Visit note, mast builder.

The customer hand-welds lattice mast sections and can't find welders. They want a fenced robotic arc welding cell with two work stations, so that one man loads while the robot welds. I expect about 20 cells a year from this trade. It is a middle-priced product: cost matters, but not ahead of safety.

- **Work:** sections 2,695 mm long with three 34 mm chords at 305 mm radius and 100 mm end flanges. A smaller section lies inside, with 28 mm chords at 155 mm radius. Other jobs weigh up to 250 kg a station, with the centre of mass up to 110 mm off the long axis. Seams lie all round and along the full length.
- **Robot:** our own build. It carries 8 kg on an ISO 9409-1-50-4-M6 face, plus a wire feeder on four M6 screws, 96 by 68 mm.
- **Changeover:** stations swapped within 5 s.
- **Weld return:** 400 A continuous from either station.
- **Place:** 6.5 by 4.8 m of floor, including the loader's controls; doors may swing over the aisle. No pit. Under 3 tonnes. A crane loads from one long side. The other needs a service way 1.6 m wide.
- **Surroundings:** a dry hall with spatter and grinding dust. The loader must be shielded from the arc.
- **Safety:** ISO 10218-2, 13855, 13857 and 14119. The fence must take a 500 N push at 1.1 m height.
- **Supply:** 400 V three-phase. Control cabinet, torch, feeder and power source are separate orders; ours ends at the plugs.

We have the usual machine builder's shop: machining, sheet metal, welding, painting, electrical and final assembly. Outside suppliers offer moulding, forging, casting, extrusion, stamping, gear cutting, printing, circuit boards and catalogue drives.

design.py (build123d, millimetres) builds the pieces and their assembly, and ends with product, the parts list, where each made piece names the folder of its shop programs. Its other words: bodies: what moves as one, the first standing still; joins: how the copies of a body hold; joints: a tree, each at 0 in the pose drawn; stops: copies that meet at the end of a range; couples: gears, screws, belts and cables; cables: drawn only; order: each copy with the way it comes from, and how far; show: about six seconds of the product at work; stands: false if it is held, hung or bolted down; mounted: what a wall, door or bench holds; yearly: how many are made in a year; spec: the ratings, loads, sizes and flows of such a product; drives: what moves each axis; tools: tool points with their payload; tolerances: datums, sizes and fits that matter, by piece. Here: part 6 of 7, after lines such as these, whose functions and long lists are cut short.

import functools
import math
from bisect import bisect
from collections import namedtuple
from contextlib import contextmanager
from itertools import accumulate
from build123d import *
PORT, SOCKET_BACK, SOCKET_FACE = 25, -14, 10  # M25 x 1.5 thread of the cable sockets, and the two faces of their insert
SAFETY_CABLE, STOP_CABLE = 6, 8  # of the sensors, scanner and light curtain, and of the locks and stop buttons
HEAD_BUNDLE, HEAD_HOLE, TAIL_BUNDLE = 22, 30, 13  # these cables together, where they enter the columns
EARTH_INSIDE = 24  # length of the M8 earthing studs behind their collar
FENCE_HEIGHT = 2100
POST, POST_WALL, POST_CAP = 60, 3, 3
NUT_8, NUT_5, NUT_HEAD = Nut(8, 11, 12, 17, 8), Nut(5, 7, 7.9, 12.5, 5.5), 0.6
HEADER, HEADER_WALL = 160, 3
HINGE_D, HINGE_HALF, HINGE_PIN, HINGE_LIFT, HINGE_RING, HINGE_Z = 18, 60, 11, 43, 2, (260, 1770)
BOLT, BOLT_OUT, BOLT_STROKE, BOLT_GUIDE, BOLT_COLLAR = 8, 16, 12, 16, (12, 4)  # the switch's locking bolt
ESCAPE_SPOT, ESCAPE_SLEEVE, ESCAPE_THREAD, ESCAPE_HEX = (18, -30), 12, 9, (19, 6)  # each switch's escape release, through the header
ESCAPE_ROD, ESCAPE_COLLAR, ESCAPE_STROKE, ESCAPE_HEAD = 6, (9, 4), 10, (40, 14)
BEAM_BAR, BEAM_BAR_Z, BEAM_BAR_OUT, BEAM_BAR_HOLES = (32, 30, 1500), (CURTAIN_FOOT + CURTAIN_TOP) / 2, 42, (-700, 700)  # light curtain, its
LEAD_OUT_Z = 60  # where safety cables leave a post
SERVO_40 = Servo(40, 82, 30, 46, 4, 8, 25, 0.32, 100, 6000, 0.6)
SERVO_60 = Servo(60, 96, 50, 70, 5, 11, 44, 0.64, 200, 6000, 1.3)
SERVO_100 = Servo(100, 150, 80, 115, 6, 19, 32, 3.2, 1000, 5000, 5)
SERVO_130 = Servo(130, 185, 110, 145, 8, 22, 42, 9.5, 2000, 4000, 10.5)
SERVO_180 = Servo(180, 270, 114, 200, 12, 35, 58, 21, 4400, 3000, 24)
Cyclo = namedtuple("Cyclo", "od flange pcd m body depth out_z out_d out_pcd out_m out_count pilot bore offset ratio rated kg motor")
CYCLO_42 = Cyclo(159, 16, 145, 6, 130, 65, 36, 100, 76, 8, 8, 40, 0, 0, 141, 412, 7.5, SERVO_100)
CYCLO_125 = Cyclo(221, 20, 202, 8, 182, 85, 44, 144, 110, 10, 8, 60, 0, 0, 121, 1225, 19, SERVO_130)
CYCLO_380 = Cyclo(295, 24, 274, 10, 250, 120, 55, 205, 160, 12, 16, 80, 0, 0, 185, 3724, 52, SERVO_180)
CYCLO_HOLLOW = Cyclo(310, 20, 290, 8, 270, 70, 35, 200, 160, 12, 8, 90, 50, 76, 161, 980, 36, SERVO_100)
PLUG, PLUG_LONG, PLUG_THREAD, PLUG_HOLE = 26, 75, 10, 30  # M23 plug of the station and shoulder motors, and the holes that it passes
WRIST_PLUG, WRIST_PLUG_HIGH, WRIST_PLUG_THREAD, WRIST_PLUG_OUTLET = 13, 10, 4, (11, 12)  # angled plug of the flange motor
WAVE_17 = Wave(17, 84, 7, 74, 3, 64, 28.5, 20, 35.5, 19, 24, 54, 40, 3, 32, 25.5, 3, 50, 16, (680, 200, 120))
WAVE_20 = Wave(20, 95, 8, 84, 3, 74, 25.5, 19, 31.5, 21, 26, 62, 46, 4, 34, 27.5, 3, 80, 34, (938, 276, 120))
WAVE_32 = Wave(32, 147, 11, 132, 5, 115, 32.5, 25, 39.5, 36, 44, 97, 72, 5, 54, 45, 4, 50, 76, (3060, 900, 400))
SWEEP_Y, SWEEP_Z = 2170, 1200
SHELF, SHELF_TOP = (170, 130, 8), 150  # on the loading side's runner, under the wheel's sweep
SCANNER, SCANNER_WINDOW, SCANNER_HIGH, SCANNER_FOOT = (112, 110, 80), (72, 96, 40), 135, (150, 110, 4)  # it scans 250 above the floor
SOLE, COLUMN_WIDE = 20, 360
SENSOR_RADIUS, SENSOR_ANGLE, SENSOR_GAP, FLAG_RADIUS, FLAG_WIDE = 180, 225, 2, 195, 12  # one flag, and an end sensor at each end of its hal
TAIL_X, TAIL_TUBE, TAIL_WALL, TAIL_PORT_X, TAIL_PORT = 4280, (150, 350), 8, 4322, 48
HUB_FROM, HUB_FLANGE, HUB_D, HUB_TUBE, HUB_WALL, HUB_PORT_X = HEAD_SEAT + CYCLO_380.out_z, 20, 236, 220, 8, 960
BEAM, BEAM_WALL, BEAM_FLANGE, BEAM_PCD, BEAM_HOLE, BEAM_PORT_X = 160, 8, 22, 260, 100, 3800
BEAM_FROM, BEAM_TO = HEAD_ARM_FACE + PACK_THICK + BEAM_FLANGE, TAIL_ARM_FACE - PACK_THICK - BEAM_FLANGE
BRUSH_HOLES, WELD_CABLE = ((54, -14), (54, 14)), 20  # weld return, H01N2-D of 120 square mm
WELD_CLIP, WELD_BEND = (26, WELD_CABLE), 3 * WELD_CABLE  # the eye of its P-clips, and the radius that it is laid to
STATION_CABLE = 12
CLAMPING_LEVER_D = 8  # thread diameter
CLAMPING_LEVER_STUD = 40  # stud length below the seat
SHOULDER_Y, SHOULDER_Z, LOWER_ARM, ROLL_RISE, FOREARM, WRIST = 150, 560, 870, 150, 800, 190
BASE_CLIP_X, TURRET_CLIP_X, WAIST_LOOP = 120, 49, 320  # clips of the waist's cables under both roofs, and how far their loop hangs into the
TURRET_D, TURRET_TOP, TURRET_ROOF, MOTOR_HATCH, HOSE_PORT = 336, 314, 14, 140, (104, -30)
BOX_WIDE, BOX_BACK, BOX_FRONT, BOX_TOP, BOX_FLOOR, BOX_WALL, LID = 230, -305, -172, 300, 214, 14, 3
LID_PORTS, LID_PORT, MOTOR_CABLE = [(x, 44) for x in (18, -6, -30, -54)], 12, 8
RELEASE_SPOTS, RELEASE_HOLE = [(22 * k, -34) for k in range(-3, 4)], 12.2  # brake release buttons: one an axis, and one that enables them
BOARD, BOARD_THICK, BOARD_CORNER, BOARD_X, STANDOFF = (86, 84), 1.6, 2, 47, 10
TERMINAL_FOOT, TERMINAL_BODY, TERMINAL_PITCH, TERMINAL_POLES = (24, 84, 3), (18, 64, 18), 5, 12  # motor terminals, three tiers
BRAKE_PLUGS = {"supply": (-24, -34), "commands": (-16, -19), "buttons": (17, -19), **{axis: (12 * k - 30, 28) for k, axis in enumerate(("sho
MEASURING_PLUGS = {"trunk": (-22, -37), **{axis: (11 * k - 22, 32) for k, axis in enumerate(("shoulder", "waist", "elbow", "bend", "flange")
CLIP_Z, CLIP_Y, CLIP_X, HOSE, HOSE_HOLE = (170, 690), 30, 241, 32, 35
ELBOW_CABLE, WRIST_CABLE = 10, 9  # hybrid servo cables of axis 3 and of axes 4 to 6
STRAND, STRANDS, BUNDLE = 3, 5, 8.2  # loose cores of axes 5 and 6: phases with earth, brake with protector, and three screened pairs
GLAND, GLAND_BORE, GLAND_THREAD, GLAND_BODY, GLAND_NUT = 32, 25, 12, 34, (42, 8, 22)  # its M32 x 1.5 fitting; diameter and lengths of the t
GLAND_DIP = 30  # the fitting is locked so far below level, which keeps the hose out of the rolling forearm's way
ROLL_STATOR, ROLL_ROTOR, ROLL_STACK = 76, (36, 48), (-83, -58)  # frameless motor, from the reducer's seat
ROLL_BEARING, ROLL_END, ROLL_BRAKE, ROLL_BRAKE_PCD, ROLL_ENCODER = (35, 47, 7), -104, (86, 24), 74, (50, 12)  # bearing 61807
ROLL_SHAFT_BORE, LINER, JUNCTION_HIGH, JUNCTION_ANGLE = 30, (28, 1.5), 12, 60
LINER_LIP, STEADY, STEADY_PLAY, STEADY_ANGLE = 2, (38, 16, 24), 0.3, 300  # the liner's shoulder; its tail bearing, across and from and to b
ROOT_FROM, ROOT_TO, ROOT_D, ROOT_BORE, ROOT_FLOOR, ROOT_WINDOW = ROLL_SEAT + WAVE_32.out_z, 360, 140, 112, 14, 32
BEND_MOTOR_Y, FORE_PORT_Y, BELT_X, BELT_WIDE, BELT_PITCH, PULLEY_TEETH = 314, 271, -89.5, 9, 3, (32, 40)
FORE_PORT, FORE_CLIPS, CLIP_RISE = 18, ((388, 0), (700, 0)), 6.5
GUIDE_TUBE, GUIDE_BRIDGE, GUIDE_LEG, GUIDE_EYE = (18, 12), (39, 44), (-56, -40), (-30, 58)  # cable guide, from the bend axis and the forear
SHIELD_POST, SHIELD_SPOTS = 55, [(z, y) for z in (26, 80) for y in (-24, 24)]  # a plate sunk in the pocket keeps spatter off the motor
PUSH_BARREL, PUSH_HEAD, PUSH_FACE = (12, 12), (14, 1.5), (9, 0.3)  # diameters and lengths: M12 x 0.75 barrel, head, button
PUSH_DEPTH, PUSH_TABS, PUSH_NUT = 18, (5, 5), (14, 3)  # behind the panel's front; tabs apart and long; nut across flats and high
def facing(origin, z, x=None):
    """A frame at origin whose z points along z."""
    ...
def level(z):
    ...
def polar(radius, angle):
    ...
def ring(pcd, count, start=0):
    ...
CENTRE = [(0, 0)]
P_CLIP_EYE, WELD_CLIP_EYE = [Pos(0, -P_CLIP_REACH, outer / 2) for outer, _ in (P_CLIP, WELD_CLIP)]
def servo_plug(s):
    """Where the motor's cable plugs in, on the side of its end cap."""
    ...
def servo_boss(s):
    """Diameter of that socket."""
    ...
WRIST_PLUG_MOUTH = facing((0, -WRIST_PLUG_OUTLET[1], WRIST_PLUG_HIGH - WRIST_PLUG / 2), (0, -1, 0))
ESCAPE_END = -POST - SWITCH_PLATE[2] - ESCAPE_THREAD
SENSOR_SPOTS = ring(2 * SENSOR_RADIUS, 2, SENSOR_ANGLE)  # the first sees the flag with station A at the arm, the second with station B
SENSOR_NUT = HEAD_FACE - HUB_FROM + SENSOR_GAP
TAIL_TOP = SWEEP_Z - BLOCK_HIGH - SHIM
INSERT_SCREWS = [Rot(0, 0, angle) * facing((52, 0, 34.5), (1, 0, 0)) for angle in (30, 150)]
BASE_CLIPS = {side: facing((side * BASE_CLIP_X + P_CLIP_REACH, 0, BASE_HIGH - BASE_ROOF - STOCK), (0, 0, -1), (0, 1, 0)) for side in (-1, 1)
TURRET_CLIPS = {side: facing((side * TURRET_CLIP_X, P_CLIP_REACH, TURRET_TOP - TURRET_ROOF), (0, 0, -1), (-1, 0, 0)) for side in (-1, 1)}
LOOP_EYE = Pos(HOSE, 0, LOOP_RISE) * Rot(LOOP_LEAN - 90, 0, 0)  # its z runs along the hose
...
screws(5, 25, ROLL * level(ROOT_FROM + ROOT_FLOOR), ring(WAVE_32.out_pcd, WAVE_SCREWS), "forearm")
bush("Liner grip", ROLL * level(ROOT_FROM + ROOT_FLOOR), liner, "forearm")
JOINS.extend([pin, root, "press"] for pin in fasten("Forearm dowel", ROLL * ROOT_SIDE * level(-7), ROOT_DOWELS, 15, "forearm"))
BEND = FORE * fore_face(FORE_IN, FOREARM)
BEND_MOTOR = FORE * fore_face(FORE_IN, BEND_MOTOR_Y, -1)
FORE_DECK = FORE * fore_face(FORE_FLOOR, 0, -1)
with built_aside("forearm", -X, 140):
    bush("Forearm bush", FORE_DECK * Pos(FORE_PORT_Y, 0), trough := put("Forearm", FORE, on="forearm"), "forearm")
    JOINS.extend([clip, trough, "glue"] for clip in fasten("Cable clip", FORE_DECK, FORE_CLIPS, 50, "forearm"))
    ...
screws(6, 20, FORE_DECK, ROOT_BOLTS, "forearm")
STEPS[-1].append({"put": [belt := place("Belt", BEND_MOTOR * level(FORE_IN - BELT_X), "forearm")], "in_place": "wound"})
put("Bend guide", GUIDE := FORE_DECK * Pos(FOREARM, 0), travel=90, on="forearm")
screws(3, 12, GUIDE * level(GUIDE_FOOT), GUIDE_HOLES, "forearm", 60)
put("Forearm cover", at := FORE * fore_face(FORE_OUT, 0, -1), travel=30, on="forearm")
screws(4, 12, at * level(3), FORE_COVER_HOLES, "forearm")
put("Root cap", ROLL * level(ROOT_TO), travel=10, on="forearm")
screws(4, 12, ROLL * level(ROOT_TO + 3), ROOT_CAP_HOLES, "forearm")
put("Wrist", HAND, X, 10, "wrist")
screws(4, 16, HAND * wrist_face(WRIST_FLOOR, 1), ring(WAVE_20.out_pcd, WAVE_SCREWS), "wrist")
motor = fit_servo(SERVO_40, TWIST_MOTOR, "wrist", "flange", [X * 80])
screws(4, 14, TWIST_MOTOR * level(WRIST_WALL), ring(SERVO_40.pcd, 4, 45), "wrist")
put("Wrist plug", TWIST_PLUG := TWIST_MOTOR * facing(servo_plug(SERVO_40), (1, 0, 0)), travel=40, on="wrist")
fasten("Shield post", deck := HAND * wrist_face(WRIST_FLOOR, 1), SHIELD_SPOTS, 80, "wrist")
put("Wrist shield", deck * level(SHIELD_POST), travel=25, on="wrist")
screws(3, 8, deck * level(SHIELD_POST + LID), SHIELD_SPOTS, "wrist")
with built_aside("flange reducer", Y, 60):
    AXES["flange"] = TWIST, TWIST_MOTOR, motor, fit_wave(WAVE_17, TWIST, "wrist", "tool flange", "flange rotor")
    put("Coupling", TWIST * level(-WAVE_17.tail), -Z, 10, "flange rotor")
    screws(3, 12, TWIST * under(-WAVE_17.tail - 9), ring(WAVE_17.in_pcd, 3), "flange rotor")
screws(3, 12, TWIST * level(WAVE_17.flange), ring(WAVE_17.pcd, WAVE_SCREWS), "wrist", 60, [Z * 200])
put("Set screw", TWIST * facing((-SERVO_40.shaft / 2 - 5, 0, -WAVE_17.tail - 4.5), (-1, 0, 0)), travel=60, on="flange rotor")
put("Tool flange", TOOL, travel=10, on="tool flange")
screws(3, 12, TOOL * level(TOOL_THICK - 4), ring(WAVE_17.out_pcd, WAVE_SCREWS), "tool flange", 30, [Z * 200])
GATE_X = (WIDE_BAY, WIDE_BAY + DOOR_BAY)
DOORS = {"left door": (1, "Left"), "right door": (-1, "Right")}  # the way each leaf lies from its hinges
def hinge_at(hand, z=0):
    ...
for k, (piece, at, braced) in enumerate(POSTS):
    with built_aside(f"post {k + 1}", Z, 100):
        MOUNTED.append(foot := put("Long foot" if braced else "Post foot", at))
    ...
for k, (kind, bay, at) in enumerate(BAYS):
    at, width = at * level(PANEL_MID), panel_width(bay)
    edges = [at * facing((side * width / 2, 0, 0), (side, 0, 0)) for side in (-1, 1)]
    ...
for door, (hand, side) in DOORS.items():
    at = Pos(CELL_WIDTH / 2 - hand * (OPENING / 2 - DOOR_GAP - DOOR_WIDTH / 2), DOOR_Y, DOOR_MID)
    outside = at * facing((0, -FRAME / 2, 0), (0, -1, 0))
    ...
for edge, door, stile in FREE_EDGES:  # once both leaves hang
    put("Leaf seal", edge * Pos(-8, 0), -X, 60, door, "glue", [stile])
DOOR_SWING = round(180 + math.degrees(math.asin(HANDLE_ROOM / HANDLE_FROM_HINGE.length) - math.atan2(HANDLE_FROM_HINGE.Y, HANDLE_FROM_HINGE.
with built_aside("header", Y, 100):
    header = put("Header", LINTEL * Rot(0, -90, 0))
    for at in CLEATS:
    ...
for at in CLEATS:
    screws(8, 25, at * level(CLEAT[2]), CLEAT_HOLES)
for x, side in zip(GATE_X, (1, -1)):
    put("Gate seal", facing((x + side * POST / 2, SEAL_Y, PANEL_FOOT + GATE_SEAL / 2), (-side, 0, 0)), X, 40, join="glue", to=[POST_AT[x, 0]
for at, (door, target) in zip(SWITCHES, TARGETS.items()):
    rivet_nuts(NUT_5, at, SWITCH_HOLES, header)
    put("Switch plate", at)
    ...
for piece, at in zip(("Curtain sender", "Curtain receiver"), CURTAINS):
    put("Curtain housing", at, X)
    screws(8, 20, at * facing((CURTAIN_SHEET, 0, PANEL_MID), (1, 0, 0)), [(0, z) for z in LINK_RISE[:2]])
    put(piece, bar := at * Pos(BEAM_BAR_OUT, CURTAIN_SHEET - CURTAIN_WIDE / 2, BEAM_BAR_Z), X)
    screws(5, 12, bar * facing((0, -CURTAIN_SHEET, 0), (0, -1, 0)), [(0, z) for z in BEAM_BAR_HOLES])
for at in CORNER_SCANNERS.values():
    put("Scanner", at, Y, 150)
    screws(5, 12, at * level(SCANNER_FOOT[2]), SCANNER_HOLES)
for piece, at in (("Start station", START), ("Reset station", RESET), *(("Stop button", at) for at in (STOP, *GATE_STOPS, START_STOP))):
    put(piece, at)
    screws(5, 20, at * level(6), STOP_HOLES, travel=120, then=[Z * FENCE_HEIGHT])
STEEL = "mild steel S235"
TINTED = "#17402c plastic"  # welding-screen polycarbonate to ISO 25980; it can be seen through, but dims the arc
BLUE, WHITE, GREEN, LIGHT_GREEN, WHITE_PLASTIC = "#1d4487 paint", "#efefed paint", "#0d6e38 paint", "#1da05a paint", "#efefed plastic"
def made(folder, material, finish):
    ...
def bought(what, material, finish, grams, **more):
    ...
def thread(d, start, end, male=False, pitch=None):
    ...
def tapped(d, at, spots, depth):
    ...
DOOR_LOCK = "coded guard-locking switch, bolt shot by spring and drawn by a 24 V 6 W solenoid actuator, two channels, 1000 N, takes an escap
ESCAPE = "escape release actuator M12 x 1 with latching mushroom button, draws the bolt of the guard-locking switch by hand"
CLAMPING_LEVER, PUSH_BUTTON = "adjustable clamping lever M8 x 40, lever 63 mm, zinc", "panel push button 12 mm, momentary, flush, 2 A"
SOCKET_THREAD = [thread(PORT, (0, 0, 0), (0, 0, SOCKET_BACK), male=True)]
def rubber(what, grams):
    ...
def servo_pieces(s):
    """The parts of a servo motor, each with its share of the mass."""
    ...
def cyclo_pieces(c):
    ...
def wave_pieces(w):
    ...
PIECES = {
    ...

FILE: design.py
    "Door stile": made("door_stile", STEEL, BLUE),
    "Door rail": made("door_rail", STEEL, BLUE),
    "Header": made("header", STEEL, BLUE),
    "Header cleat": made("header_cleat", STEEL, BLUE),
    "Door stop": made("door_stop", STEEL, BLUE),
    "Curtain housing": made("curtain_housing", STEEL, BLUE),
    "Floor pad": made("floor_pad", STEEL, BLUE),
    "Sill": made("sill", STEEL, BLUE),
    "Sill cap": made("sill_cap", STEEL, BLUE),
    "Runner": made("runner", STEEL, BLUE),
    "Deck": made("deck", STEEL, BLUE),
    "Deck rail": made("deck_rail", STEEL, BLUE),
    "Scanner shelf": made("scanner_shelf", STEEL, BLUE),
    "Head sole": made("head_sole", STEEL, BLUE),
    "Head plate": made("head_plate", STEEL, BLUE),
    "Head side": made("head_side", STEEL, BLUE),
    "Head top": made("head_top", STEEL, BLUE),
    "Head cover": made("head_cover", STEEL, BLUE),
    "Tail sole": made("tail_sole", STEEL, BLUE),
    "Tail column": made("tail_column", STEEL, BLUE),
    "Tail top": made("tail_top", STEEL, BLUE),
    "Tail cover": made("tail_cover", STEEL, BLUE),
    "Block shim": made("block_shim", STEEL, "zinc steel"),
    "Centre beam": made("centre_beam", STEEL, BLUE),
    "Beam flange": made("beam_flange", STEEL, BLUE),
    "Screen sheet": made("screen_sheet", STEEL, BLUE),
    "Screen tail sheet": made("screen_tail_sheet", STEEL, BLUE),
    "Screen foot": made("screen_foot", STEEL, BLUE),
    "Screen rail": made("screen_rail", STEEL, BLUE),
    "Screen rib": made("screen_rib", STEEL, BLUE),
    "Screen end": made("screen_end", STEEL, BLUE),
    "Screen cover": made("screen_cover", STEEL, BLUE),
    "Screen tail cover": made("screen_tail_cover", STEEL, BLUE),
    "Head socket side": made("head_socket_side", STEEL, BLUE),
    "Wide rail": made("wide_rail", STEEL, BLUE),
    "Wide pane": made("wide_pane", "PC", TINTED),
    "Side rail": made("side_rail", STEEL, BLUE),
    "Side pane": made("side_pane", "PC", TINTED),
    "Return rail": made("return_rail", STEEL, BLUE),
    "Return pane": made("return_pane", "PC", TINTED),
    "Door pane": made("door_pane", "PC", TINTED),
    "Upright strip": made("upright_strip", STEEL, BLUE),
    "Stile strip": made("stile_strip", STEEL, BLUE),
    "Wide rail strip": made("wide_rail_strip", STEEL, BLUE),
    "Side rail strip": made("side_rail_strip", STEEL, BLUE),
    "Return rail strip": made("return_rail_strip", STEEL, BLUE),
    "Door rail strip": made("door_rail_strip", STEEL, BLUE),
    "Panel bar": made("panel_bar", STEEL, BLUE),
    "Door bar": made("door_bar", STEEL, BLUE),
    "Handle": made("handle", "stainless steel 304", "stainless steel"),
    "Switch plate": made("switch_plate", STEEL, WHITE),
    "Can flange": made("can_flange", STEEL, WHITE),
    "Can tube": made("can_tube", STEEL, WHITE),
    "Can end": made("can_end", STEEL, WHITE),
    "Hub flange": made("hub_flange", STEEL, WHITE),
    "Hub tube": made("hub_tube", STEEL, WHITE),
    "Head arm": made("head_arm", STEEL, WHITE),
    "Tail arm": made("tail_arm", STEEL, WHITE),
    "Tail cap": made("tail_cap", STEEL, WHITE),
    "Pedestal sole": made("pedestal_sole", STEEL, WHITE),
    "Pedestal tube": made("pedestal_tube", STEEL, WHITE),
    "Pedestal top": made("pedestal_top", STEEL, WHITE),
    "Faceplate": made("faceplate", STEEL, GREEN),
    "Clamp ring": made("clamp_ring", STEEL, GREEN),
    "Spine": made("spine", STEEL, GREEN),
    "Spine foot": made("spine_foot", STEEL, GREEN),
    "Crank": made("crank", STEEL, GREEN),
    "Rib": made("rib", STEEL, GREEN),
    "Strap": made("strap", STEEL, LIGHT_GREEN),
    "Journal": made("journal", "steel C45", "bright steel"),
    "Tail shaft": made("tail_shaft", "steel C45", "bright steel"),
    "Tail sleeve": made("tail_sleeve", "bakelite", "brown plastic"),
    "Insulator": made("insulator", "bakelite", "brown plastic"),
    "Roll shaft": made("roll_shaft", "steel C45", "bright steel"),
    "Coupling": made("coupling", "steel C45", "bright steel"),
    "Tool flange": made("tool_flange", "steel C45", "nickel"),
    "Base": made("base", "cast iron", WHITE),
    "Turret": made("turret", "cast iron", WHITE),
    "Lower arm": made("lower_arm", "cast iron", WHITE),
    "Elbow housing": made("elbow_housing", "aluminium A356", WHITE),
    "Forearm": made("forearm", "aluminium A356", WHITE),
    "Forearm root": made("forearm_root", "aluminium 6061-T6", WHITE),
    "Wrist": made("wrist", "aluminium 6061-T6", WHITE),
    "Roll housing": made("roll_housing", "aluminium 6061-T6", "aluminium"),
    "Box lid": made("box_lid", "aluminium 5052-H32", WHITE),
    "Liner": made("liner", "stainless steel 304", "stainless steel"),
    "Bend guide": made("bend_guide", "PA12", "black plastic"),
    "Liner steady": made("liner_steady", "PA12", "black plastic"),
    "Shoulder cap": made("shoulder_cap", "PA12", WHITE_PLASTIC),
    "Elbow cap": made("elbow_cap", "PA12", WHITE_PLASTIC),
    "Motor cap": made("motor_cap", "PA12", WHITE_PLASTIC),
    "Root cap": made("root_cap", "PA12", WHITE_PLASTIC),
    "Forearm cover": made("forearm_cover", "PA12", WHITE_PLASTIC),
    "Hose clip": made("hose_clip", "PA12", WHITE_PLASTIC),
    "Loop clip": made("loop_clip", "PA12", WHITE_PLASTIC),
    "Measuring board": made("measuring_board", "FR4", "green plastic"),
    "Brake board": made("brake_board", "FR4", "green plastic"),
    "Pane screw": {"bought": "TAPPING 4.8x13"},
    "Target screw": {"bought": "TAPPING 4.2x22"},
    "Insert screw": {"bought": "ISO4026 M10x12"},
    "Rivet nut M8": bought("blind rivet nut M8, reduced head, sheet 0.5-3, steel", "zinc steel", "zinc steel", 5.3, threads=[thread(8, (0, 0, NUT_HEAD - NUT_8.long + NUT_8.thread), (0, 0, NUT_HEAD - NUT_8.long))]),
    "Rivet nut M5": bought("blind rivet nut M5, reduced head, sheet 0.5-3, steel", "zinc steel", "zinc steel", 1.6, threads=[thread(5, (0, 0, NUT_HEAD - NUT_5.long + NUT_5.thread), (0, 0, NUT_HEAD - NUT_5.long))]),
    "Hose bush": rubber("hose bush for a 35 hole and a 32 hose", 6),
    "Hose gland": bought("swivelling 45 degree conduit fitting M32 x 1.5 for a 32 corrugated hose", "PA6", "black plastic", 45, threads=[thread(GLAND, (0, 0, 0), (0, 0, -GLAND_THREAD), male=True, pitch=1.5)]),
    "Cable bush": rubber("slit cable bush for a 30 hole and a 22 bundle", 7),
    "Curtain cable bush": rubber("slit cable bush for a 24 hole and a 13 bundle", 7),
    "Hub bush": rubber("slit cable bush for a 30 hole and a 12 cable", 12),
    "Can bush": rubber("cable bush for a 30 hole and a 26 plug", 4),
    "Weld cable bush": rubber("slit cable bush for a 24 hole and a 20 cable", 4),
    "Tail bush": rubber("cable bush for a 48 hole and a 42 bundle", 15),
    "Forearm bush": rubber("slit cable bush for an 18 hole and a 9 cable", 4),
    "Core plug": rubber("blanking plug for a 45 hole", 26),
    "Post seal": bought("black EPDM angle 30 x 12 x 2, 1970 long", "rubber", "black rubber", 189),
    "Gate seal": bought("black EPDM angle 30 x 12 x 2, 1798 long", "rubber", "black rubber", 173),
    "Header seal": bought("black EPDM angle 30 x 12 x 2, 848 long", "rubber", "black rubber", 81),
    "Leaf seal": bought("self-adhesive soft EPDM strip 10 x 4, 1820 long", "rubber", "black rubber", 80),
    "Deck lip": bought("flame-resistant silicone rubber angle 24 x 24 x 3, 3258 long", "rubber", "black rubber", 530),
    "Liner grip": rubber("slit two-hole cable insert 25, for two bundles of 8", 6),
    "Cable clip": bought("self-adhesive cable clip 18 x 18 for a 9 cable", "PA6", "black plastic", 1.3),
    "P-clip": bought("rubber-lined cable clip DIN 3016-1 for an 18 cable or bundle, band 12, for M5", "zinc steel", "zinc steel", 9),
    "Weld cable clip": bought("rubber-lined cable clip DIN 3016-1 for a 20 cable, band 12, for M5", "zinc steel", "zinc steel", 10),
    "Earth stud": bought("earthing stud M8", "brass", "brass", 22, threads=[thread(8, (0, 0, 0), (0, 0, -EARTH_INSIDE), male=True)]),
    "Harness socket": bought("heavy-duty bulkhead socket size 10B, 20 poles 500 V 16 A, 12 poles 250 V 10 A and earth", "aluminium", "grey paint", 210),
    "Door magnet": bought("ferrite pot magnet 32 x 7 with an M4 stud, 80 N", "zinc steel", "zinc steel", 30, threads=[thread(4, (0, 0, 0), (0, 0, -8), male=True)]),
    "Fixture dowel": {"bought": "ISO2338 10x30"},
    "Frame dowel": {"bought": "ISO2338 10x30"},
    "Output dowel": bought("diamond locating pin DIN 6321 C, hardened, head 8 x 10, shank 6 n6 x 9", "tool steel", "bright steel", 4.5),
    "Strap pin": {"bought": "ISO2338 6x20"},
    "Insulating dowel": bought("zirconia diamond locating pin, head 8 x 10, shank 6 n6 x 13", "ceramic", "white plastic", 4.1),
    "Screw sleeve": bought("insulating sleeve for an M10 screw, 13 x 15", "bakelite", "brown plastic", 1),
    "Washer M10": bought("conical spring washer DIN 6796 for M10", "spring steel", "blackened steel", 6.5),
    "Shim pack": bought("slotted alignment shims 36 x 36, slot 13, a pack of foils from 0.025 to 1", "stainless steel 304", "stainless steel", 16),
    "Lever insert": bought(CLAMPING_LEVER, "mild steel", "blackened steel", 28, threads=[thread(CLAMPING_LEVER_D, (0, 0, 0), (0, 0, -CLAMPING_LEVER_STUD), male=True)]),
    "Clamping lever": bought(CLAMPING_LEVER, "zinc die casting", "zinc steel", 60),
    "Forearm dowel": {"bought": "ISO2338 5x16"},
    "Waist collar": made("waist_collar", "foam", "grey foam"),
    "Shoulder collar": made("shoulder_collar", "foam", "grey foam"),
    "Wrist shield": made("wrist_shield", "aluminium 5052-H32", "#8e8e8e paint"),
    "Earth lug": bought("ring cable lug M4 for 2.5 square mm", "copper", "copper", 1),
    "Motor terminals": bought("three-tier spring terminal block, 36 poles, 630 V 16 A", "PA6-GF30", "grey plastic", 60),
    "Release button": bought(PUSH_BUTTON, "stainless steel 304", "stainless steel", 6, threads=[thread(PUSH_BARREL[0], (0, 0, 0), (0, 0, -PUSH_BARREL[1]), male=True, pitch=0.75)]),
    "Release nut": bought("panel nut M12 x 0.75", "nickel brass", "nickel", 1.1, threads=[thread(PUSH_BARREL[0], (0, 0, 0), (0, 0, -PUSH_NUT[1]), pitch=0.75)]),
    "Roll junction": bought("keyed hybrid motor socket, 630 V 6 A, with brake and encoder contacts and three leads", "PA6-GF30", "black plastic", 14),
    "Motor plug": bought("keyed hybrid motor plug M23, 630 V 16 A, with brake and resolver contacts", "brass", "nickel", 130, threads=[thread(servo_boss(SERVO_130), (0, 0, 0), (0, 0, -PLUG_THREAD), pitch=1)]),
    "Wrist plug": bought("keyed angled hybrid motor plug M10, 630 V 2 A, with brake and resolver contacts", "brass", "nickel", 9, threads=[thread(servo_boss(SERVO_40), (0, 0, 0), (0, 0, -WRIST_PLUG_THREAD), pitch=0.5)]),
    "Grommet": bought("flanged cable bush for a 12 hole and an 8 cable", "rubber NBR", "black rubber", 1.1),
    "Set screw": {"bought": "ISO4026 M4x5"},
    "Standoff": bought("brass spacer M3 x 10 with a 6 long stud", "brass", "brass", 2, threads=[thread(3, (0, 0, 0), (0, 0, -6), male=True), thread(3, (0, 0, STANDOFF), (0, 0, STANDOFF - 7))]),
    "Shield post": bought("brass spacer M3 x 55 with a 6 long stud", "brass", "brass", 12, threads=[thread(3, (0, 0, 0), (0, 0, -6), male=True), thread(3, (0, 0, SHIELD_POST), (0, 0, SHIELD_POST - 7))]),
    "Power socket": bought("keyed motor power socket M25, 630 V 30 A, with brake and resolver contacts", "brass", "nickel", 110, threads=SOCKET_THREAD),
    "Signal socket": bought("keyed signal socket M25, 17 poles", "brass", "nickel", 110, threads=SOCKET_THREAD),
    "Safety socket": bought("keyed safety circuit socket M25, 26 poles, 24 V", "brass", "nickel", 110, threads=SOCKET_THREAD),
    "Weld socket": bought("insulated weld return socket M25, 500 A", "PA6-GF30", "black plastic", 90, threads=SOCKET_THREAD),
    "Left hinge pin": bought("weld-on lift-off hinge 18 x 120 with weld tabs, left hand", "mild steel S235", "zinc steel", 160),
    "Left hinge eye": bought("weld-on lift-off hinge 18 x 120 with weld tabs, left hand", "mild steel S235", "zinc steel", 95),
    "Right hinge pin": bought("weld-on lift-off hinge 18 x 120 with weld tabs, right hand", "mild steel S235", "zinc steel", 160),
    "Right hinge eye": bought("weld-on lift-off hinge 18 x 120 with weld tabs, right hand", "mild steel S235", "zinc steel", 95),
    "Hinge ring": bought("thrust ring 18 x 11.2 x 2 for a weld-on hinge", "brass", "brass", 2.7),
    "Door switch": bought(DOOR_LOCK, "PA6-GF30", "#e8500f plastic", 365, threads=[thread(ESCAPE_SLEEVE, (*ESCAPE_SPOT, 0), (*ESCAPE_SPOT, ESCAPE_THREAD + 1), pitch=1)]),
    "Door bolt": bought(DOOR_LOCK, "stainless steel 304", "stainless steel", 15),
    "Escape sleeve": bought(ESCAPE, "stainless steel 304", "stainless steel", 58, threads=[thread(ESCAPE_SLEEVE, (0, 0, -POST), (0, 0, ESCAPE_END), male=True, pitch=1)]),
    "Escape button": bought(ESCAPE, "aluminium", "red paint", 54),
    "Switch target": bought("bolt keeper with coded passive tag for the guard-locking switch, unwired", "zinc", "white paint", 175),
    "Curtain sender": bought("safety light curtain sender, type 4, 14 mm resolution, 1500 long, 24 V 6 W", "aluminium", "yellow paint", 1900, threads=tapped(5, facing((0, 0, 0), (0, -1, 0)), [(0, z) for z in BEAM_BAR_HOLES], 12)),
    "Curtain receiver": bought("safety light curtain receiver, type 4, 14 mm resolution, 1500 long, 24 V 6 W", "aluminium", "yellow paint", 1900, threads=tapped(5, facing((0, 0, 0), (0, -1, 0)), [(0, z) for z in BEAM_BAR_HOLES], 12)),
    "Stop button": bought("emergency stop station, two normally closed contacts, 24 V", "PC", "yellow plastic", 160),
    "Start station": bought("push button station, reset and start, 24 V", "PC", "grey plastic", 170),
    "Reset station": bought("push button station, reset and two-channel key switch whose key comes out when it is off, 24 V", "PC", "grey plastic", 190),
    "Scanner": bought("safety laser scanner, type 3, 275 degrees, 4 m, two fields at once with their own outputs, 24 V 7 W", "aluminium", "yellow paint", 1150),
    "End sensor": bought("inductive safety switch M12 x 1, 24 V, with its nut", "brass", "nickel", 45, threads=[thread(12, (0, 0, SENSOR_NUT), (0, 0, -90), male=True, pitch=1)]),
    "Pillow block": bought("pillow block ball bearing unit 216, bore 80, self-aligning, expansion type", "cast iron", WHITE, 7200),
    "Pillow block insert": bought("pillow block ball bearing unit 216, bore 80, self-aligning, expansion type", "bearing steel", "bright steel", 1800, threads=[entry for at in INSERT_SCREWS for entry in tapped(10, at, CENTRE, 12)]),
    "Tail bearing outer": bought("self-aligning ball bearing 2212-2RS, 60 x 110 x 28", "bearing steel", "bright steel", 690),
    "Tail bearing inner": bought("self-aligning ball bearing 2212-2RS, 60 x 110 x 28", "bearing steel", "bright steel", 440),
    "Roll bearing outer": bought("ball bearing 61807-2RZ, 35 x 47 x 7", "bearing steel", "bright steel", 18),
    "Roll bearing inner": bought("ball bearing 61807-2RZ, 35 x 47 x 7", "bearing steel", "bright steel", 12),
    "Weld brush": bought("weld return brush with sprung copper-graphite shoe in an insulated holder, 500 A", "copper", "copper", 260),
    "Roll stator": bought("frameless torque motor 76 x 25, bore 36, 1.6 N m, 400 W, with thermal protector", "electrical steel", "copper", 480),
    "Roll rotor": bought("frameless torque motor 76 x 25, bore 36, 1.6 N m, 400 W, with thermal protector", "steel", "black steel", 140),
    "Roll brake": bought("hollow spring-applied brake 2 N m, 24 V 10 W, bore 35", "steel", "black steel", 720, threads=[entry for angle in (180, JUNCTION_ANGLE, STEADY_ANGLE) for entry in tapped(3, level(ROLL_BRAKE[1]) * Rot(0, 0, angle), READER_HOLES, 8)]),
    "Roll brake disc": bought("hollow spring-applied brake 2 N m, 24 V 10 W, bore 35", "steel", "bright steel", 90),
    "Encoder ring": bought("magnetic encoder ring 50, bore 35, absolute 18 bit", "steel", "black steel", 90),
    "Encoder reader": bought("magnetic encoder reader, absolute 18 bit, 2.5 to 5 V", "PA6", "black plastic", 12),
    "Motor pulley": bought("timing pulley HTD 3M, 32 teeth, 9 mm belt, bore 11, keyway", "aluminium 6061", "aluminium", 26, threads=[thread(4, (-11, 0, -10), (-SERVO_60.shaft / 2, 0, -10))]),
    "Bend pulley": bought("timing pulley HTD 3M, 40 teeth, 9 mm belt, bore 21, face mounted, its hub bored 34 H7 x 3", "aluminium 6061", "aluminium", 27),
    "Belt": bought("timing belt round-tooth 3 mm, 9 wide, endless, 1080 long, 360 teeth", "rubber", "black rubber", 22),
    "Mast section": bought("lattice mast section, tack welded (the work)", "mild steel S235", "bright steel", 62000, prop=True),

    **{name: {"bought": "ISO4762 " + name.split()[1]} for name in PLACES if name.startswith("Screw M")},
    **{name: entry for s in (SERVO_40, SERVO_60, SERVO_100, SERVO_130, SERVO_180) for name, entry in servo_pieces(s).items()},
    **{name: entry for c in (CYCLO_42, CYCLO_125, CYCLO_380, CYCLO_HOLLOW) for name, entry in cyclo_pieces(c).items()},
    **{name: entry for w in (WAVE_17, WAVE_20, WAVE_32) for name, entry in wave_pieces(w).items()},
}

# The ranges are the axes' own. In the cell the safety controller, which gets each position on two channels, keeps the arm off the fence and the screen, and lets the wheel turn only with the arm drawn back.
# Each driven axis: the body it stands on, the body it moves, the body that carries its motor, its direction, range and speed, the motor's torque, the reducer, the belt's ratio
Driven = namedtuple("Driven", "on moves carrier way range speed torque reducer belt", defaults=[1])
DRIVEN = {
    "waist": Driven("floor", "turret", "turret", Z, [-180, 180], 175, SERVO_100.torque, CYCLO_HOLLOW),
    "shoulder": Driven("turret", "lower arm", "turret", -X, [-90, 120], 175, SERVO_130.torque, CYCLO_125),
    "elbow": Driven("lower arm", "elbow housing", "elbow housing", -X, [-245, 65], 175, SERVO_100.torque, CYCLO_42),
    "roll": Driven("elbow housing", "forearm", "elbow housing", Y, [-200, 200], 360, 1.6, WAVE_32),
    "bend": Driven("forearm", "wrist", "forearm", -X, [-115, 115], 360, SERVO_60.torque, WAVE_20, PULLEY_TEETH[1] / PULLEY_TEETH[0]),
    "flange": Driven("wrist", "tool flange", "wrist", Y, [-400, 400], 500, SERVO_40.torque, WAVE_17),
    "sweep": Driven("floor", "wheel", "floor", X, [0, 180], 60, SERVO_180.torque, CYCLO_380),
    "station A": Driven("wheel", "station A fixture", "wheel", X, [-360, 360], 120, SERVO_130.torque, CYCLO_125),
    "station B": Driven("wheel", "station B fixture", "wheel", X, [-360, 360], 120, SERVO_130.torque, CYCLO_125),
}
JOINTS, COUPLES, DRIVES = [], [], []
for axis, d in DRIVEN.items():
    at, motor_at, motor, gears = AXES[axis]
    spins = f"{axis} input" if d.belt != 1 else f"{axis} rotor"
    rated = round(min(d.torque * d.reducer.ratio * d.belt * (0.8 if isinstance(d.reducer, Cyclo) else 0.7), d.reducer.rated))
    JOINTS.append({"name": axis, "type": "hinge", "on": d.on, "moves": d.moves, "at": point(at), "axis": list(d.way), "range": d.range})
    JOINTS.append({"name": f"{axis} rotor", "type": "hinge", "on": d.carrier, "moves": f"{axis} rotor", "at": point(motor_at), "axis": list(d.way)})
    COUPLES.append({"follows": spins, "drive": axis, "ratio": d.reducer.ratio * (1 if isinstance(d.reducer, Cyclo) else -1), "between": gears, "unit": True})
    DRIVES.append({"joint": axis, "by": motor, "rated": rated, "peak": 2 * rated, "speed": d.speed, "brake": True})
JOINTS.append({"name": "bend input", "type": "hinge", "on": "forearm", "moves": "bend input", "at": point(BEND), "axis": list(-X)})
COUPLES.append({"follows": "bend rotor", "drive": "bend input", "between": [small, large], "belt": belt})
STOPS = []
for k, (door, (hand, _)) in enumerate(DOORS.items()):
    lock, pair = door + " lock", [f"Door bolt-{k + 1}", f"Door switch-{k + 1}"]
    JOINTS.append({"name": lock, "type": "slide", "on": "floor", "moves": door + " bolt", "at": point(PLACES["Door bolt"][k]), "axis": list(Z), "range": [0, BOLT_STROKE], "holds_by": pair})
    JOINTS.append({"name": door, "type": "hinge", "on": "floor", "moves": door, "at": point(hinge_at(hand, HINGE_Z[0])), "axis": list(Z * -hand), "range": [0, DOOR_SWING], "lifts_off": True,
                   "after": {lock: BOLT_STROKE}})
    STOPS += [{"joint": lock, "at": at, "between": pair} for at in (0, BOLT_STROKE)]
    escape, pair = door + " escape", [f"Escape button-{k + 1}", f"Escape sleeve-{k + 1}"]
    JOINTS.append({"name": escape, "type": "slide", "on": "floor", "moves": escape, "at": point(PLACES["Escape button"][k]), "axis": list(-Y), "range": [0, ESCAPE_STROKE], "holds_by": pair})
    STOPS += [{"joint": escape, "at": at, "between": pair} for at in (0, ESCAPE_STROKE)]
    STOPS += [{"joint": door, "at": 0, "between": [f"Door rail-{2 * k + 2}", f"Door magnet-{k + 1}"]}, {"joint": door, "at": DOOR_SWING, "between": [f"Handle-{k + 1}", f"Wide pane-{k + 1}"]}]


def run(d, *legs, finish="black rubber"):
    """A cable through legs (body, frame, point, direction, point, direction, ...), each in its frame."""
    return {"d": d, "finish": finish, "through": [[on, point(at, *p), heading(at, Vector(way).normalized())] for on, at, *rest in legs for p, way in zip(rest[::2], rest[1::2])]}


def loose_cores(*legs):
    """The same for a cable without its jacket: its cores lie side by side round that line."""
    frames, before, across = [], -Y, X
    for on, at, way in run(BUNDLE, *legs)["through"]:
        way = Vector(way)
        across -= (before + way) * (across.dot(way) / (1 + before.dot(way)))
        frames.append((on, Location(Plane(at, x_dir=across, z_dir=(before := way)))))
    return [run(STRAND, *[(on, at, (*spot, 0), Z) for on, at in frames]) for spot in ring(BUNDLE - STRAND, STRANDS)]


def into_socket(at):
    return "floor", at, (0, 0, SOCKET_BACK), -Z, (0, 0, SOCKET_BACK - 6), -Z


def into_motor(axis, on, s, turned=0):
    return on, AXES[axis][1] * Rot(0, 0, turned), servo_plug(s), -X


def along_floor(corners, entry, socket, spot=(0, 0)):
    """Safety wiring from corner to corner at the foot of the fence, and in through a column's bush to the back of its socket."""
    legs = []
    for a, b in zip(corners, corners[1:]):
        way = (Vector(b) - Vector(a)).normalized()
        legs += [tuple(Vector(*a, 4) + way * 40), way, tuple(Vector(*b, 4) - way * 40), way]
    return ("floor", Pos(), *legs), ("floor", entry, (*spot, 300), -Z, (*spot, 4), -Z, (*spot, -30), -Z), ("floor", socket, (*spot, -30), Z, (*spot, SOCKET_BACK), Z)


def down_the_post(at):
    """Inside a post, and out through its grommet."""
    return "floor", at, (0, 0, LEAD_OUT_Z + 24), -Z, (0, POST / 2 - 6, LEAD_OUT_Z), Y, (0, POST / 2 + 4, LEAD_OUT_Z), Y


def earth_lead(socket, stud):
    return run(4, ("floor", socket, (0, 0, SOCKET_BACK - 2), -Z, (0, 0, -34), -Z), ("floor", stud, (0, 0, -34), Z, (0, 0, -EARTH_INSIDE), Z), finish="green plastic")


def up_the_tail(socket, x, y):
    """From a socket of the tail column through its top and the hollow journal; x, y: its place in the bundle."""
    return (into_socket(socket), ("floor", BED, (TAIL_PORT_X - 24 + x, y, 860), Z, (TAIL_PORT_X + x, y, TAIL_TOP - SOLE), Z, (TAIL_PORT_X + x, y, SWEEP_Z - WELD_BEND), Z),
            ("floor", SWEEP, (y, x, TAIL_PORT_X - WELD_BEND), -Z), ("wheel", SWEEP, (y, x, BEAM_TO - 20), -Z))


def from_plug(board, name, way=Z):
    side, plugs = {"brake": (1, BRAKE_PLUGS), "measuring": (-1, MEASURING_PLUGS)}[board]
    return "turret", BOARD_TOP * Pos(side * BOARD_X, 0), (*plugs[name], 6), way


def at_terminals(side, y, way):
    return "turret", TERMINALS, (side * TERMINAL_BODY[0] / 2, y, 12), way


def breakout(k, way):
    """Where the jacket of the kth hybrid cable ends in the box."""
    return "turret", ARM, (42 + 11 * (k % 2), -200, 267 + 11 * (k // 2)), way


def into_hose(k):
    """From there through the turret to the mouth of the hose."""
    x, z = 60 + 11 * (k % 2), 266 + 11 * (k // 2)
    return breakout(k, Y), ("turret", ARM, (x, -120, z), (0.4, 1, 0)), ("turret", ARM * Pos(*HOSE_PORT), (*polar(7, 90 * k + 45), HOSE_FROM), Z)


def out_of_hose(angle):
    """From the hose's end through the gland."""
    spot = polar(7, angle - GLAND_DIP)
    return "elbow housing", HOSE_END, point(GLAND_BENT, *spot, 3), heading(GLAND_BENT, -Z), (*spot, GLAND_NUT[1] - 3), -Z, (*spot, -GLAND_THREAD - 2), -Z


def through_liner(side):
    """From the hose in a slack loop under and round the elbow motor, and on through the liner to its grip."""
    x = side * LINER_WAY
    return (out_of_hose(90 - 45 * side), ("elbow housing", ELBOW, (2 * x, 72, -20), (0, -0.7, -1), (3 * x, -10, -70), -Y, (3 * x, -100, 10), Z, (2 * x, -30, 78), (0, 1, 0.15), (x, 22, 122), Z),
            ("elbow housing", DRIVE, (x, 0, LINER_TAIL), Z), ("forearm", ROLL, *[v for z in (-10, 2) for v in ((x, 0, ROOT_FROM + ROOT_FLOOR + z), Z)]))


def off_the_shelf(at):
    """From a corner scanner's side, down past its shelf."""
    return "floor", at, (SCANNER[0] / 2, 0, 30), X, (SHELF[0] / 2 + 25, 0, -30), -Z


def behind_box(at, way, leaves=True):
    """From a button box's back into its post and on up (1) or down (-1), or the other way round."""
    legs = [(0, way * 4.5, 0), -Z, (0, way * 34, -POST / 2), Y * way]
    return ("floor", at, *legs) if leaves else ("floor", at, legs[2], -legs[3], legs[0], Z)


def over_the_door(x, side):
    """Up a gate post and into the header, which lies toward side: three points."""
    middle = FENCE_HEIGHT - HEADER / 2
    return [(x, 0, middle - HEADER / 2), (x + side * (POST / 2 - 5), 0, middle), (x + side * POST, 0, middle)]


def through_lid(k):
    return "turret", BOX, (*LID_PORTS[k], BOX_TOP - 6), Z, (*LID_PORTS[k], BOX_TOP + 12), Z


def through_clip(way=1, lane=0):
    """The point and direction in a P-clip's eye; lane: the cable's place beside its neighbour."""
    return (0, lane, 0), X * way


def up_the_waist(port, side, lane):
    """From a socket of the base to its clip, in a loop down the pedestal and up through the waist gearhead's bore to the turret's clip, and past the motor into the box."""
    inner, outer = side * 6, side * BASE_CLIP_X
    radius = abs(outer - inner) / 2
    return (into_socket(port), ("floor", ARM, (side * 80 + lane, -84, 92), (side * 0.7, 1, 0.25)), ("floor", ARM * BASE_CLIPS[side] * P_CLIP_EYE, *through_clip(1, lane)),
            ("floor", ARM, (outer + lane, 56, 56), -Z, (outer, lane, radius - WAIST_LOOP), -Z, ((inner + outer) / 2, lane, -WAIST_LOOP), X * -side, (inner, lane, radius - WAIST_LOOP), Z),
            ("turret", ARM, (inner, lane, 245), Z), ("turret", ARM * TURRET_CLIPS[side] * P_CLIP_EYE, *through_clip(-side, lane)),
            ("turret", ARM, (side * (84 + lane), -35, 286), -Y, (side * (68 + lane), -120, 282), -Y, (side * 62, -215, 276 + lane), -Y))


# Supply. The cabinet is left out; it holds the main fuses, nine servo drivers, the 24 V supply and the safety controller.
#   400 V three-phase from the drivers, peak: sweep 30 A, stations and shoulder 14 A each, waist and elbow 7 A each, roll 3 A, bend 2 A, flange 1 A.
#     Each motor's thermal protector trips its driver. The earth cores go to a stud on the arm's base and on each column, to a lug in the turret, and on to each motor's case.
#   24 V 8 A from the cabinet: nine brakes (0.25 to 1 A, one output each), the two boards, the door locks, the switches, the three scanners and the light curtain.
#     The brakes' plus comes through two safety contacts in series, so a stop drops them whatever their transistors do.
#   Weld return, 500 A a station: work, ribs, spine, crank, tail shaft, brush, 120 square mm cable, and an insulated socket of its own on the tail column.
#     Two clips hold each cable to the beam and the tail arm, clear of its fixture.
#     The insulators, the screws' sleeves and the tail sleeve part each fixture from the wheel, so that no current passes a bearing or an earth core.
# Arm: harness socket, two power trunks, motor terminals; the brake board takes its 24 V from them and gives each brake pair back to them.
#   Signal socket, signal trunk, measuring board, which reads the resolvers and the roll encoder on two channels. The release buttons on the lid plug into the brake board.
#   The four cables from the sockets are clipped in pairs in the base and in the turret. Between the clips they hang in a loop into the pedestal, and the waist twists them over 1100.
#   Axes 1 and 2 have a power and brake lead and a feedback lead. Axes 3 to 6 have one hybrid cable each, split only in the box: three phases, earth, brake, protector and screened feedback.
#   These four share the hose up the lower arm, and are drawn to and from its mouths, simplified. The roll's ends in a junction, with leads to stator, brake and encoder.
#   Between the loop clip and the gland the hose has a free loop of 900, which swings round the lower arm's end; from -245 to 65 degrees of the elbow it bends to no less than 110.
#   The jackets of axes 5 and 6 end in the gland. Their fine-stranded cores, in PTFE, go on loose and greased, and only the liner's grip holds them:
#     the roll twists them over 750, and the bend, since they slide in the guide and the clips, over 850.
# Positioner: the sweep motor has its own two cables from the head column's sockets; each station has a hybrid cable from a socket on the tail column.
# Stop circuit, two channels, through the safety sockets to the cabinet. The four stop buttons cut all drives and drop the brakes. The solenoids draw the doors' bolts only when all axes stand.
#   From inside, the red button over each leaf draws its bolt by hand, with or without power, and so opens the circuit (ISO 14119).
#   Once a bolt has been drawn, only the reset station on the front corner post, which has the whole of the arm's bay in view, gives the drives back (ISO 10218-2). Who goes in takes its key along.
#   Each end sensor sees the flag at one end of the sweep, and so tells which station is outside.
#   The scanners' first fields stop the wheel and the outer station, and the arm welds on behind the screen. They cover the floor to 1870 from the screen's sweep by any way
#     (ISO 13855: 1600 x 0.42 s + 1100, and 100 for the scanner): the one on the frame the loading bay, the two on the corner posts all that lies before the opening, the return panels and the sides.
#     The light curtain only backs them up. The wheel turns when all are clear, after reset and start at the start post, which stands 2010 from the sweep; the site covers its cable.
#   The inner scanner's second field covers the ways round both columns, and stops the arm and the inner station too; so does a broken curtain while the wheel is off its index. Both need the reset station.
HOSE_AXES = {"elbow": ELBOW_CABLE, "roll": WRIST_CABLE, "bend": WRIST_CABLE, "flange": WRIST_CABLE}
HOSE_FROM, HEAD_LANES, TAIL_LANES = TURRET_TOP - 10, ring(HEAD_BUNDLE - STOP_CABLE, 6), ring(TAIL_BUNDLE - SAFETY_CABLE, 3, 60)
WELD_LANE, WELD_OUT = WELD_CABLE / 2, BEAM / 2 + 2  # the weld return cables lie side by side, and run straight to the mouths of their bushes
LEFT_WAY, RIGHT_WAY = over_the_door(GATE_X[0], 1), over_the_door(GATE_X[1], -1)
CABLES = [
    run(9, *up_the_waist(ARM_SIGNAL, -1, -4.5), from_plug("measuring", "trunk", -Z)),
    run(12, *up_the_waist(ARM_POWER * Pos(16, 0), 1, 3), at_terminals(1, -16, -X)),
    run(9, *up_the_waist(ARM_POWER * Pos(-16, 0), -1, 4.5), at_terminals(-1, -16, X)),
    run(4, at_terminals(1, -28, X), from_plug("brake", "supply", -Z)),
    *[run(2, ("turret", BOX, (*spot, BOX_TOP + LID - PUSH_DEPTH - PUSH_TABS[1]), -Z), from_plug("brake", "buttons", -Z)) for spot in RELEASE_SPOTS],
    *[run(2, from_plug("brake", axis), at_terminals(1, 26 - 4 * k, -X)) for k, axis in enumerate(("shoulder", "waist", *HOSE_AXES))],
    run(6, *up_the_waist(ARM_POWER, 1, -6), from_plug("brake", "commands", -Z)),
    run(MOTOR_CABLE, at_terminals(1, -2, (1, 0, 1)), through_lid(0), into_motor("waist", "turret", SERVO_100)),
    run(MOTOR_CABLE, from_plug("measuring", "waist"), through_lid(1), ("turret", ARM, (-20, -150, 440), (0, 1, 0.6)), ("turret", AXES["waist"][1], (0, 0, -SERVO_100.length), Z)),
    run(MOTOR_CABLE, at_terminals(-1, 18, -X), through_lid(2), ("turret", SHOULDER_PLUG, (0, 0, PLUG_LONG), -Z, (0, 0, PLUG_LONG - PLUG_THREAD), -Z)),
    run(MOTOR_CABLE, from_plug("measuring", "shoulder"), through_lid(3), ("turret", ARM, (-200, 70, SHOULDER_Z), Y), ("turret", AXES["shoulder"][1], (0, 0, -SERVO_130.length), Z)),
    *[run(5, from_plug("measuring", axis), ("turret", BOX, (12, 14, 270 + 3 * k), (1, -0.2, 0)), breakout(k, Y)) for k, axis in enumerate(HOSE_AXES)],
    *[run(6, at_terminals(1, 6 * k - 10, X), breakout(k, Y)) for k in range(len(HOSE_AXES))],
    *[run(d, *into_hose(k)) for k, d in enumerate(HOSE_AXES.values())],
    run(HOSE, ("turret", ARM, (*HOSE_PORT, HOSE_FROM), Z, (*HOSE_PORT, TURRET_TOP + 4), Z, (196, -22, 414), (1, 0.25, 0.05), (288, 96, 440), (0.15, 1, 0.5)),
        ("lower arm", SHOULDER, (284, 50, 20), (-0.12, 0.25, 1)), ("lower arm", CLIPS[0], (HOSE, 0, HOSE / 2 + 2), Y), ("lower arm", CLIPS[1], (HOSE, -70, 12), Y),
        ("lower arm", CLIPS[1] * LOOP_EYE, (0, 0, -12), Z, (0, 0, 12), Z), ("lower arm", ELBOW, (410, 135, -5), (0.4, 0.7, 0.6)),
        ("elbow housing", ELBOW, (385, 330, 55), (-0.7, 0.7, -0.05), (185, 355, 0), (-0.9, -0.45, -0.2)), ("elbow housing", HOSE_END * GLAND_BENT, (0, 0, GLAND_NUT[2]), -Z, (0, 0, 3), -Z)),
    run(ELBOW_CABLE, out_of_hose(225), ("elbow housing", ELBOW, (-47, 92, 13), (-1, -0.1, -0.3)), into_motor("elbow", "elbow housing", SERVO_100)),
    run(WRIST_CABLE, out_of_hose(315), ("elbow housing", ELBOW, (38, 62, 66), (0.25, -0.7, 0.7), (40, 26, 142), (-0.3, 0, 1)), ("elbow housing", JUNCTION, (40, 0, JUNCTION_HIGH), -Z)),
    run(5, ("elbow housing", JUNCTION, (45, 6, 6), (1, 0.3, -0.3), (54, 18, -16), (0, 0.3, -1)), ("elbow housing", DRIVE, (0, -ROLL_BRAKE[0] / 2, ROLL_STACK[0] - 4.5), Y)),
    run(3, ("elbow housing", JUNCTION, (45, -6, 6), X, (54, -7, -3), -Z, (*polar(ROLL_BRAKE[0] / 2, -8), -ROLL_BRAKE[1] / 2), -X)),
    run(4, ("elbow housing", JUNCTION, (36, 13, 8), Y, (*polar(38, 60), 8), (*polar(1, 150), 0)), ("elbow housing", reader, (34, -13, 8), Y)),
    *loose_cores(*through_liner(1), ("forearm", BEND_MOTOR * Rot(0, 0, 180), servo_plug(SERVO_60), -X)),
    *loose_cores(
        *through_liner(-1),
        ("forearm", FORE_DECK, (FORE_PORT_Y, 0, -26), Z, (FORE_PORT_Y, 0, 22), Z, (FORE_PORT_Y + 27, 0, 49), X, (BEND_MOTOR_Y + 8, 0, 49), X,
         *[v for y, z in FORE_CLIPS for end in (-4, 4) for v in ((y + end, z, CLIP_RISE), X)]),
        ("forearm", GUIDE, (GUIDE_LEG[0] - 16, 0, 32), (0.15, 0, 1), (GUIDE_LEG[0] + 10, 0, GUIDE_EYE[1]), X, (-16, 0, GUIDE_EYE[1]), X, (0, 0, GUIDE_EYE[1] - 16), -Z),
        ("wrist", HAND, (-17, 0, 0), X, (-4, 0, -13), -Z, (9, 0, -26), X), ("wrist", TWIST_PLUG * WRIST_PLUG_MOUTH, (0, 0, 21), -Z, (0, 0, 0), -Z)),
    run(16, into_socket(HEAD_PORTS[2]), ("floor", BED, (590, 80, 640), Z, (474, 145, 1130), Z), into_motor("sweep", "floor", SERVO_180)),
    run(9, into_socket(HEAD_PORTS[1]), ("floor", BED, (540, 70, 560), Z, (436, 60, 1000), Z, (436, 20, 1150), Z), ("floor", AXES["sweep"][1], (0, 0, -SERVO_180.length), (0, 1, 0.6))),
    *[run(SAFETY_CABLE, into_socket(HEAD_PORTS[0]), ("floor", BED, (700, 110 + y / 3, 520), Z, (760, y * 1.15, SWEEP_Z + z - 50), Z), ("floor", SWEEP, (y, z, HUB_FROM - SENSOR_GAP - 90), Z)) for y, z in SENSOR_SPOTS],
    *[run(STATION_CABLE, *up_the_tail(port, 13 * side, 0), ("wheel", WHEEL, (9 * side, 0, HUB_PORT_X + 70), -Z, (side * 85, 0, HUB_PORT_X), X * side, (side * 125, 0, HUB_PORT_X), X * side),
          ("wheel", PLUGS[axis], (0, 0, PLUG_LONG - PLUG_THREAD), -Z))
      for axis, port, side in zip(STATIONS, TAIL_PORTS[3:], (-1, 1))],
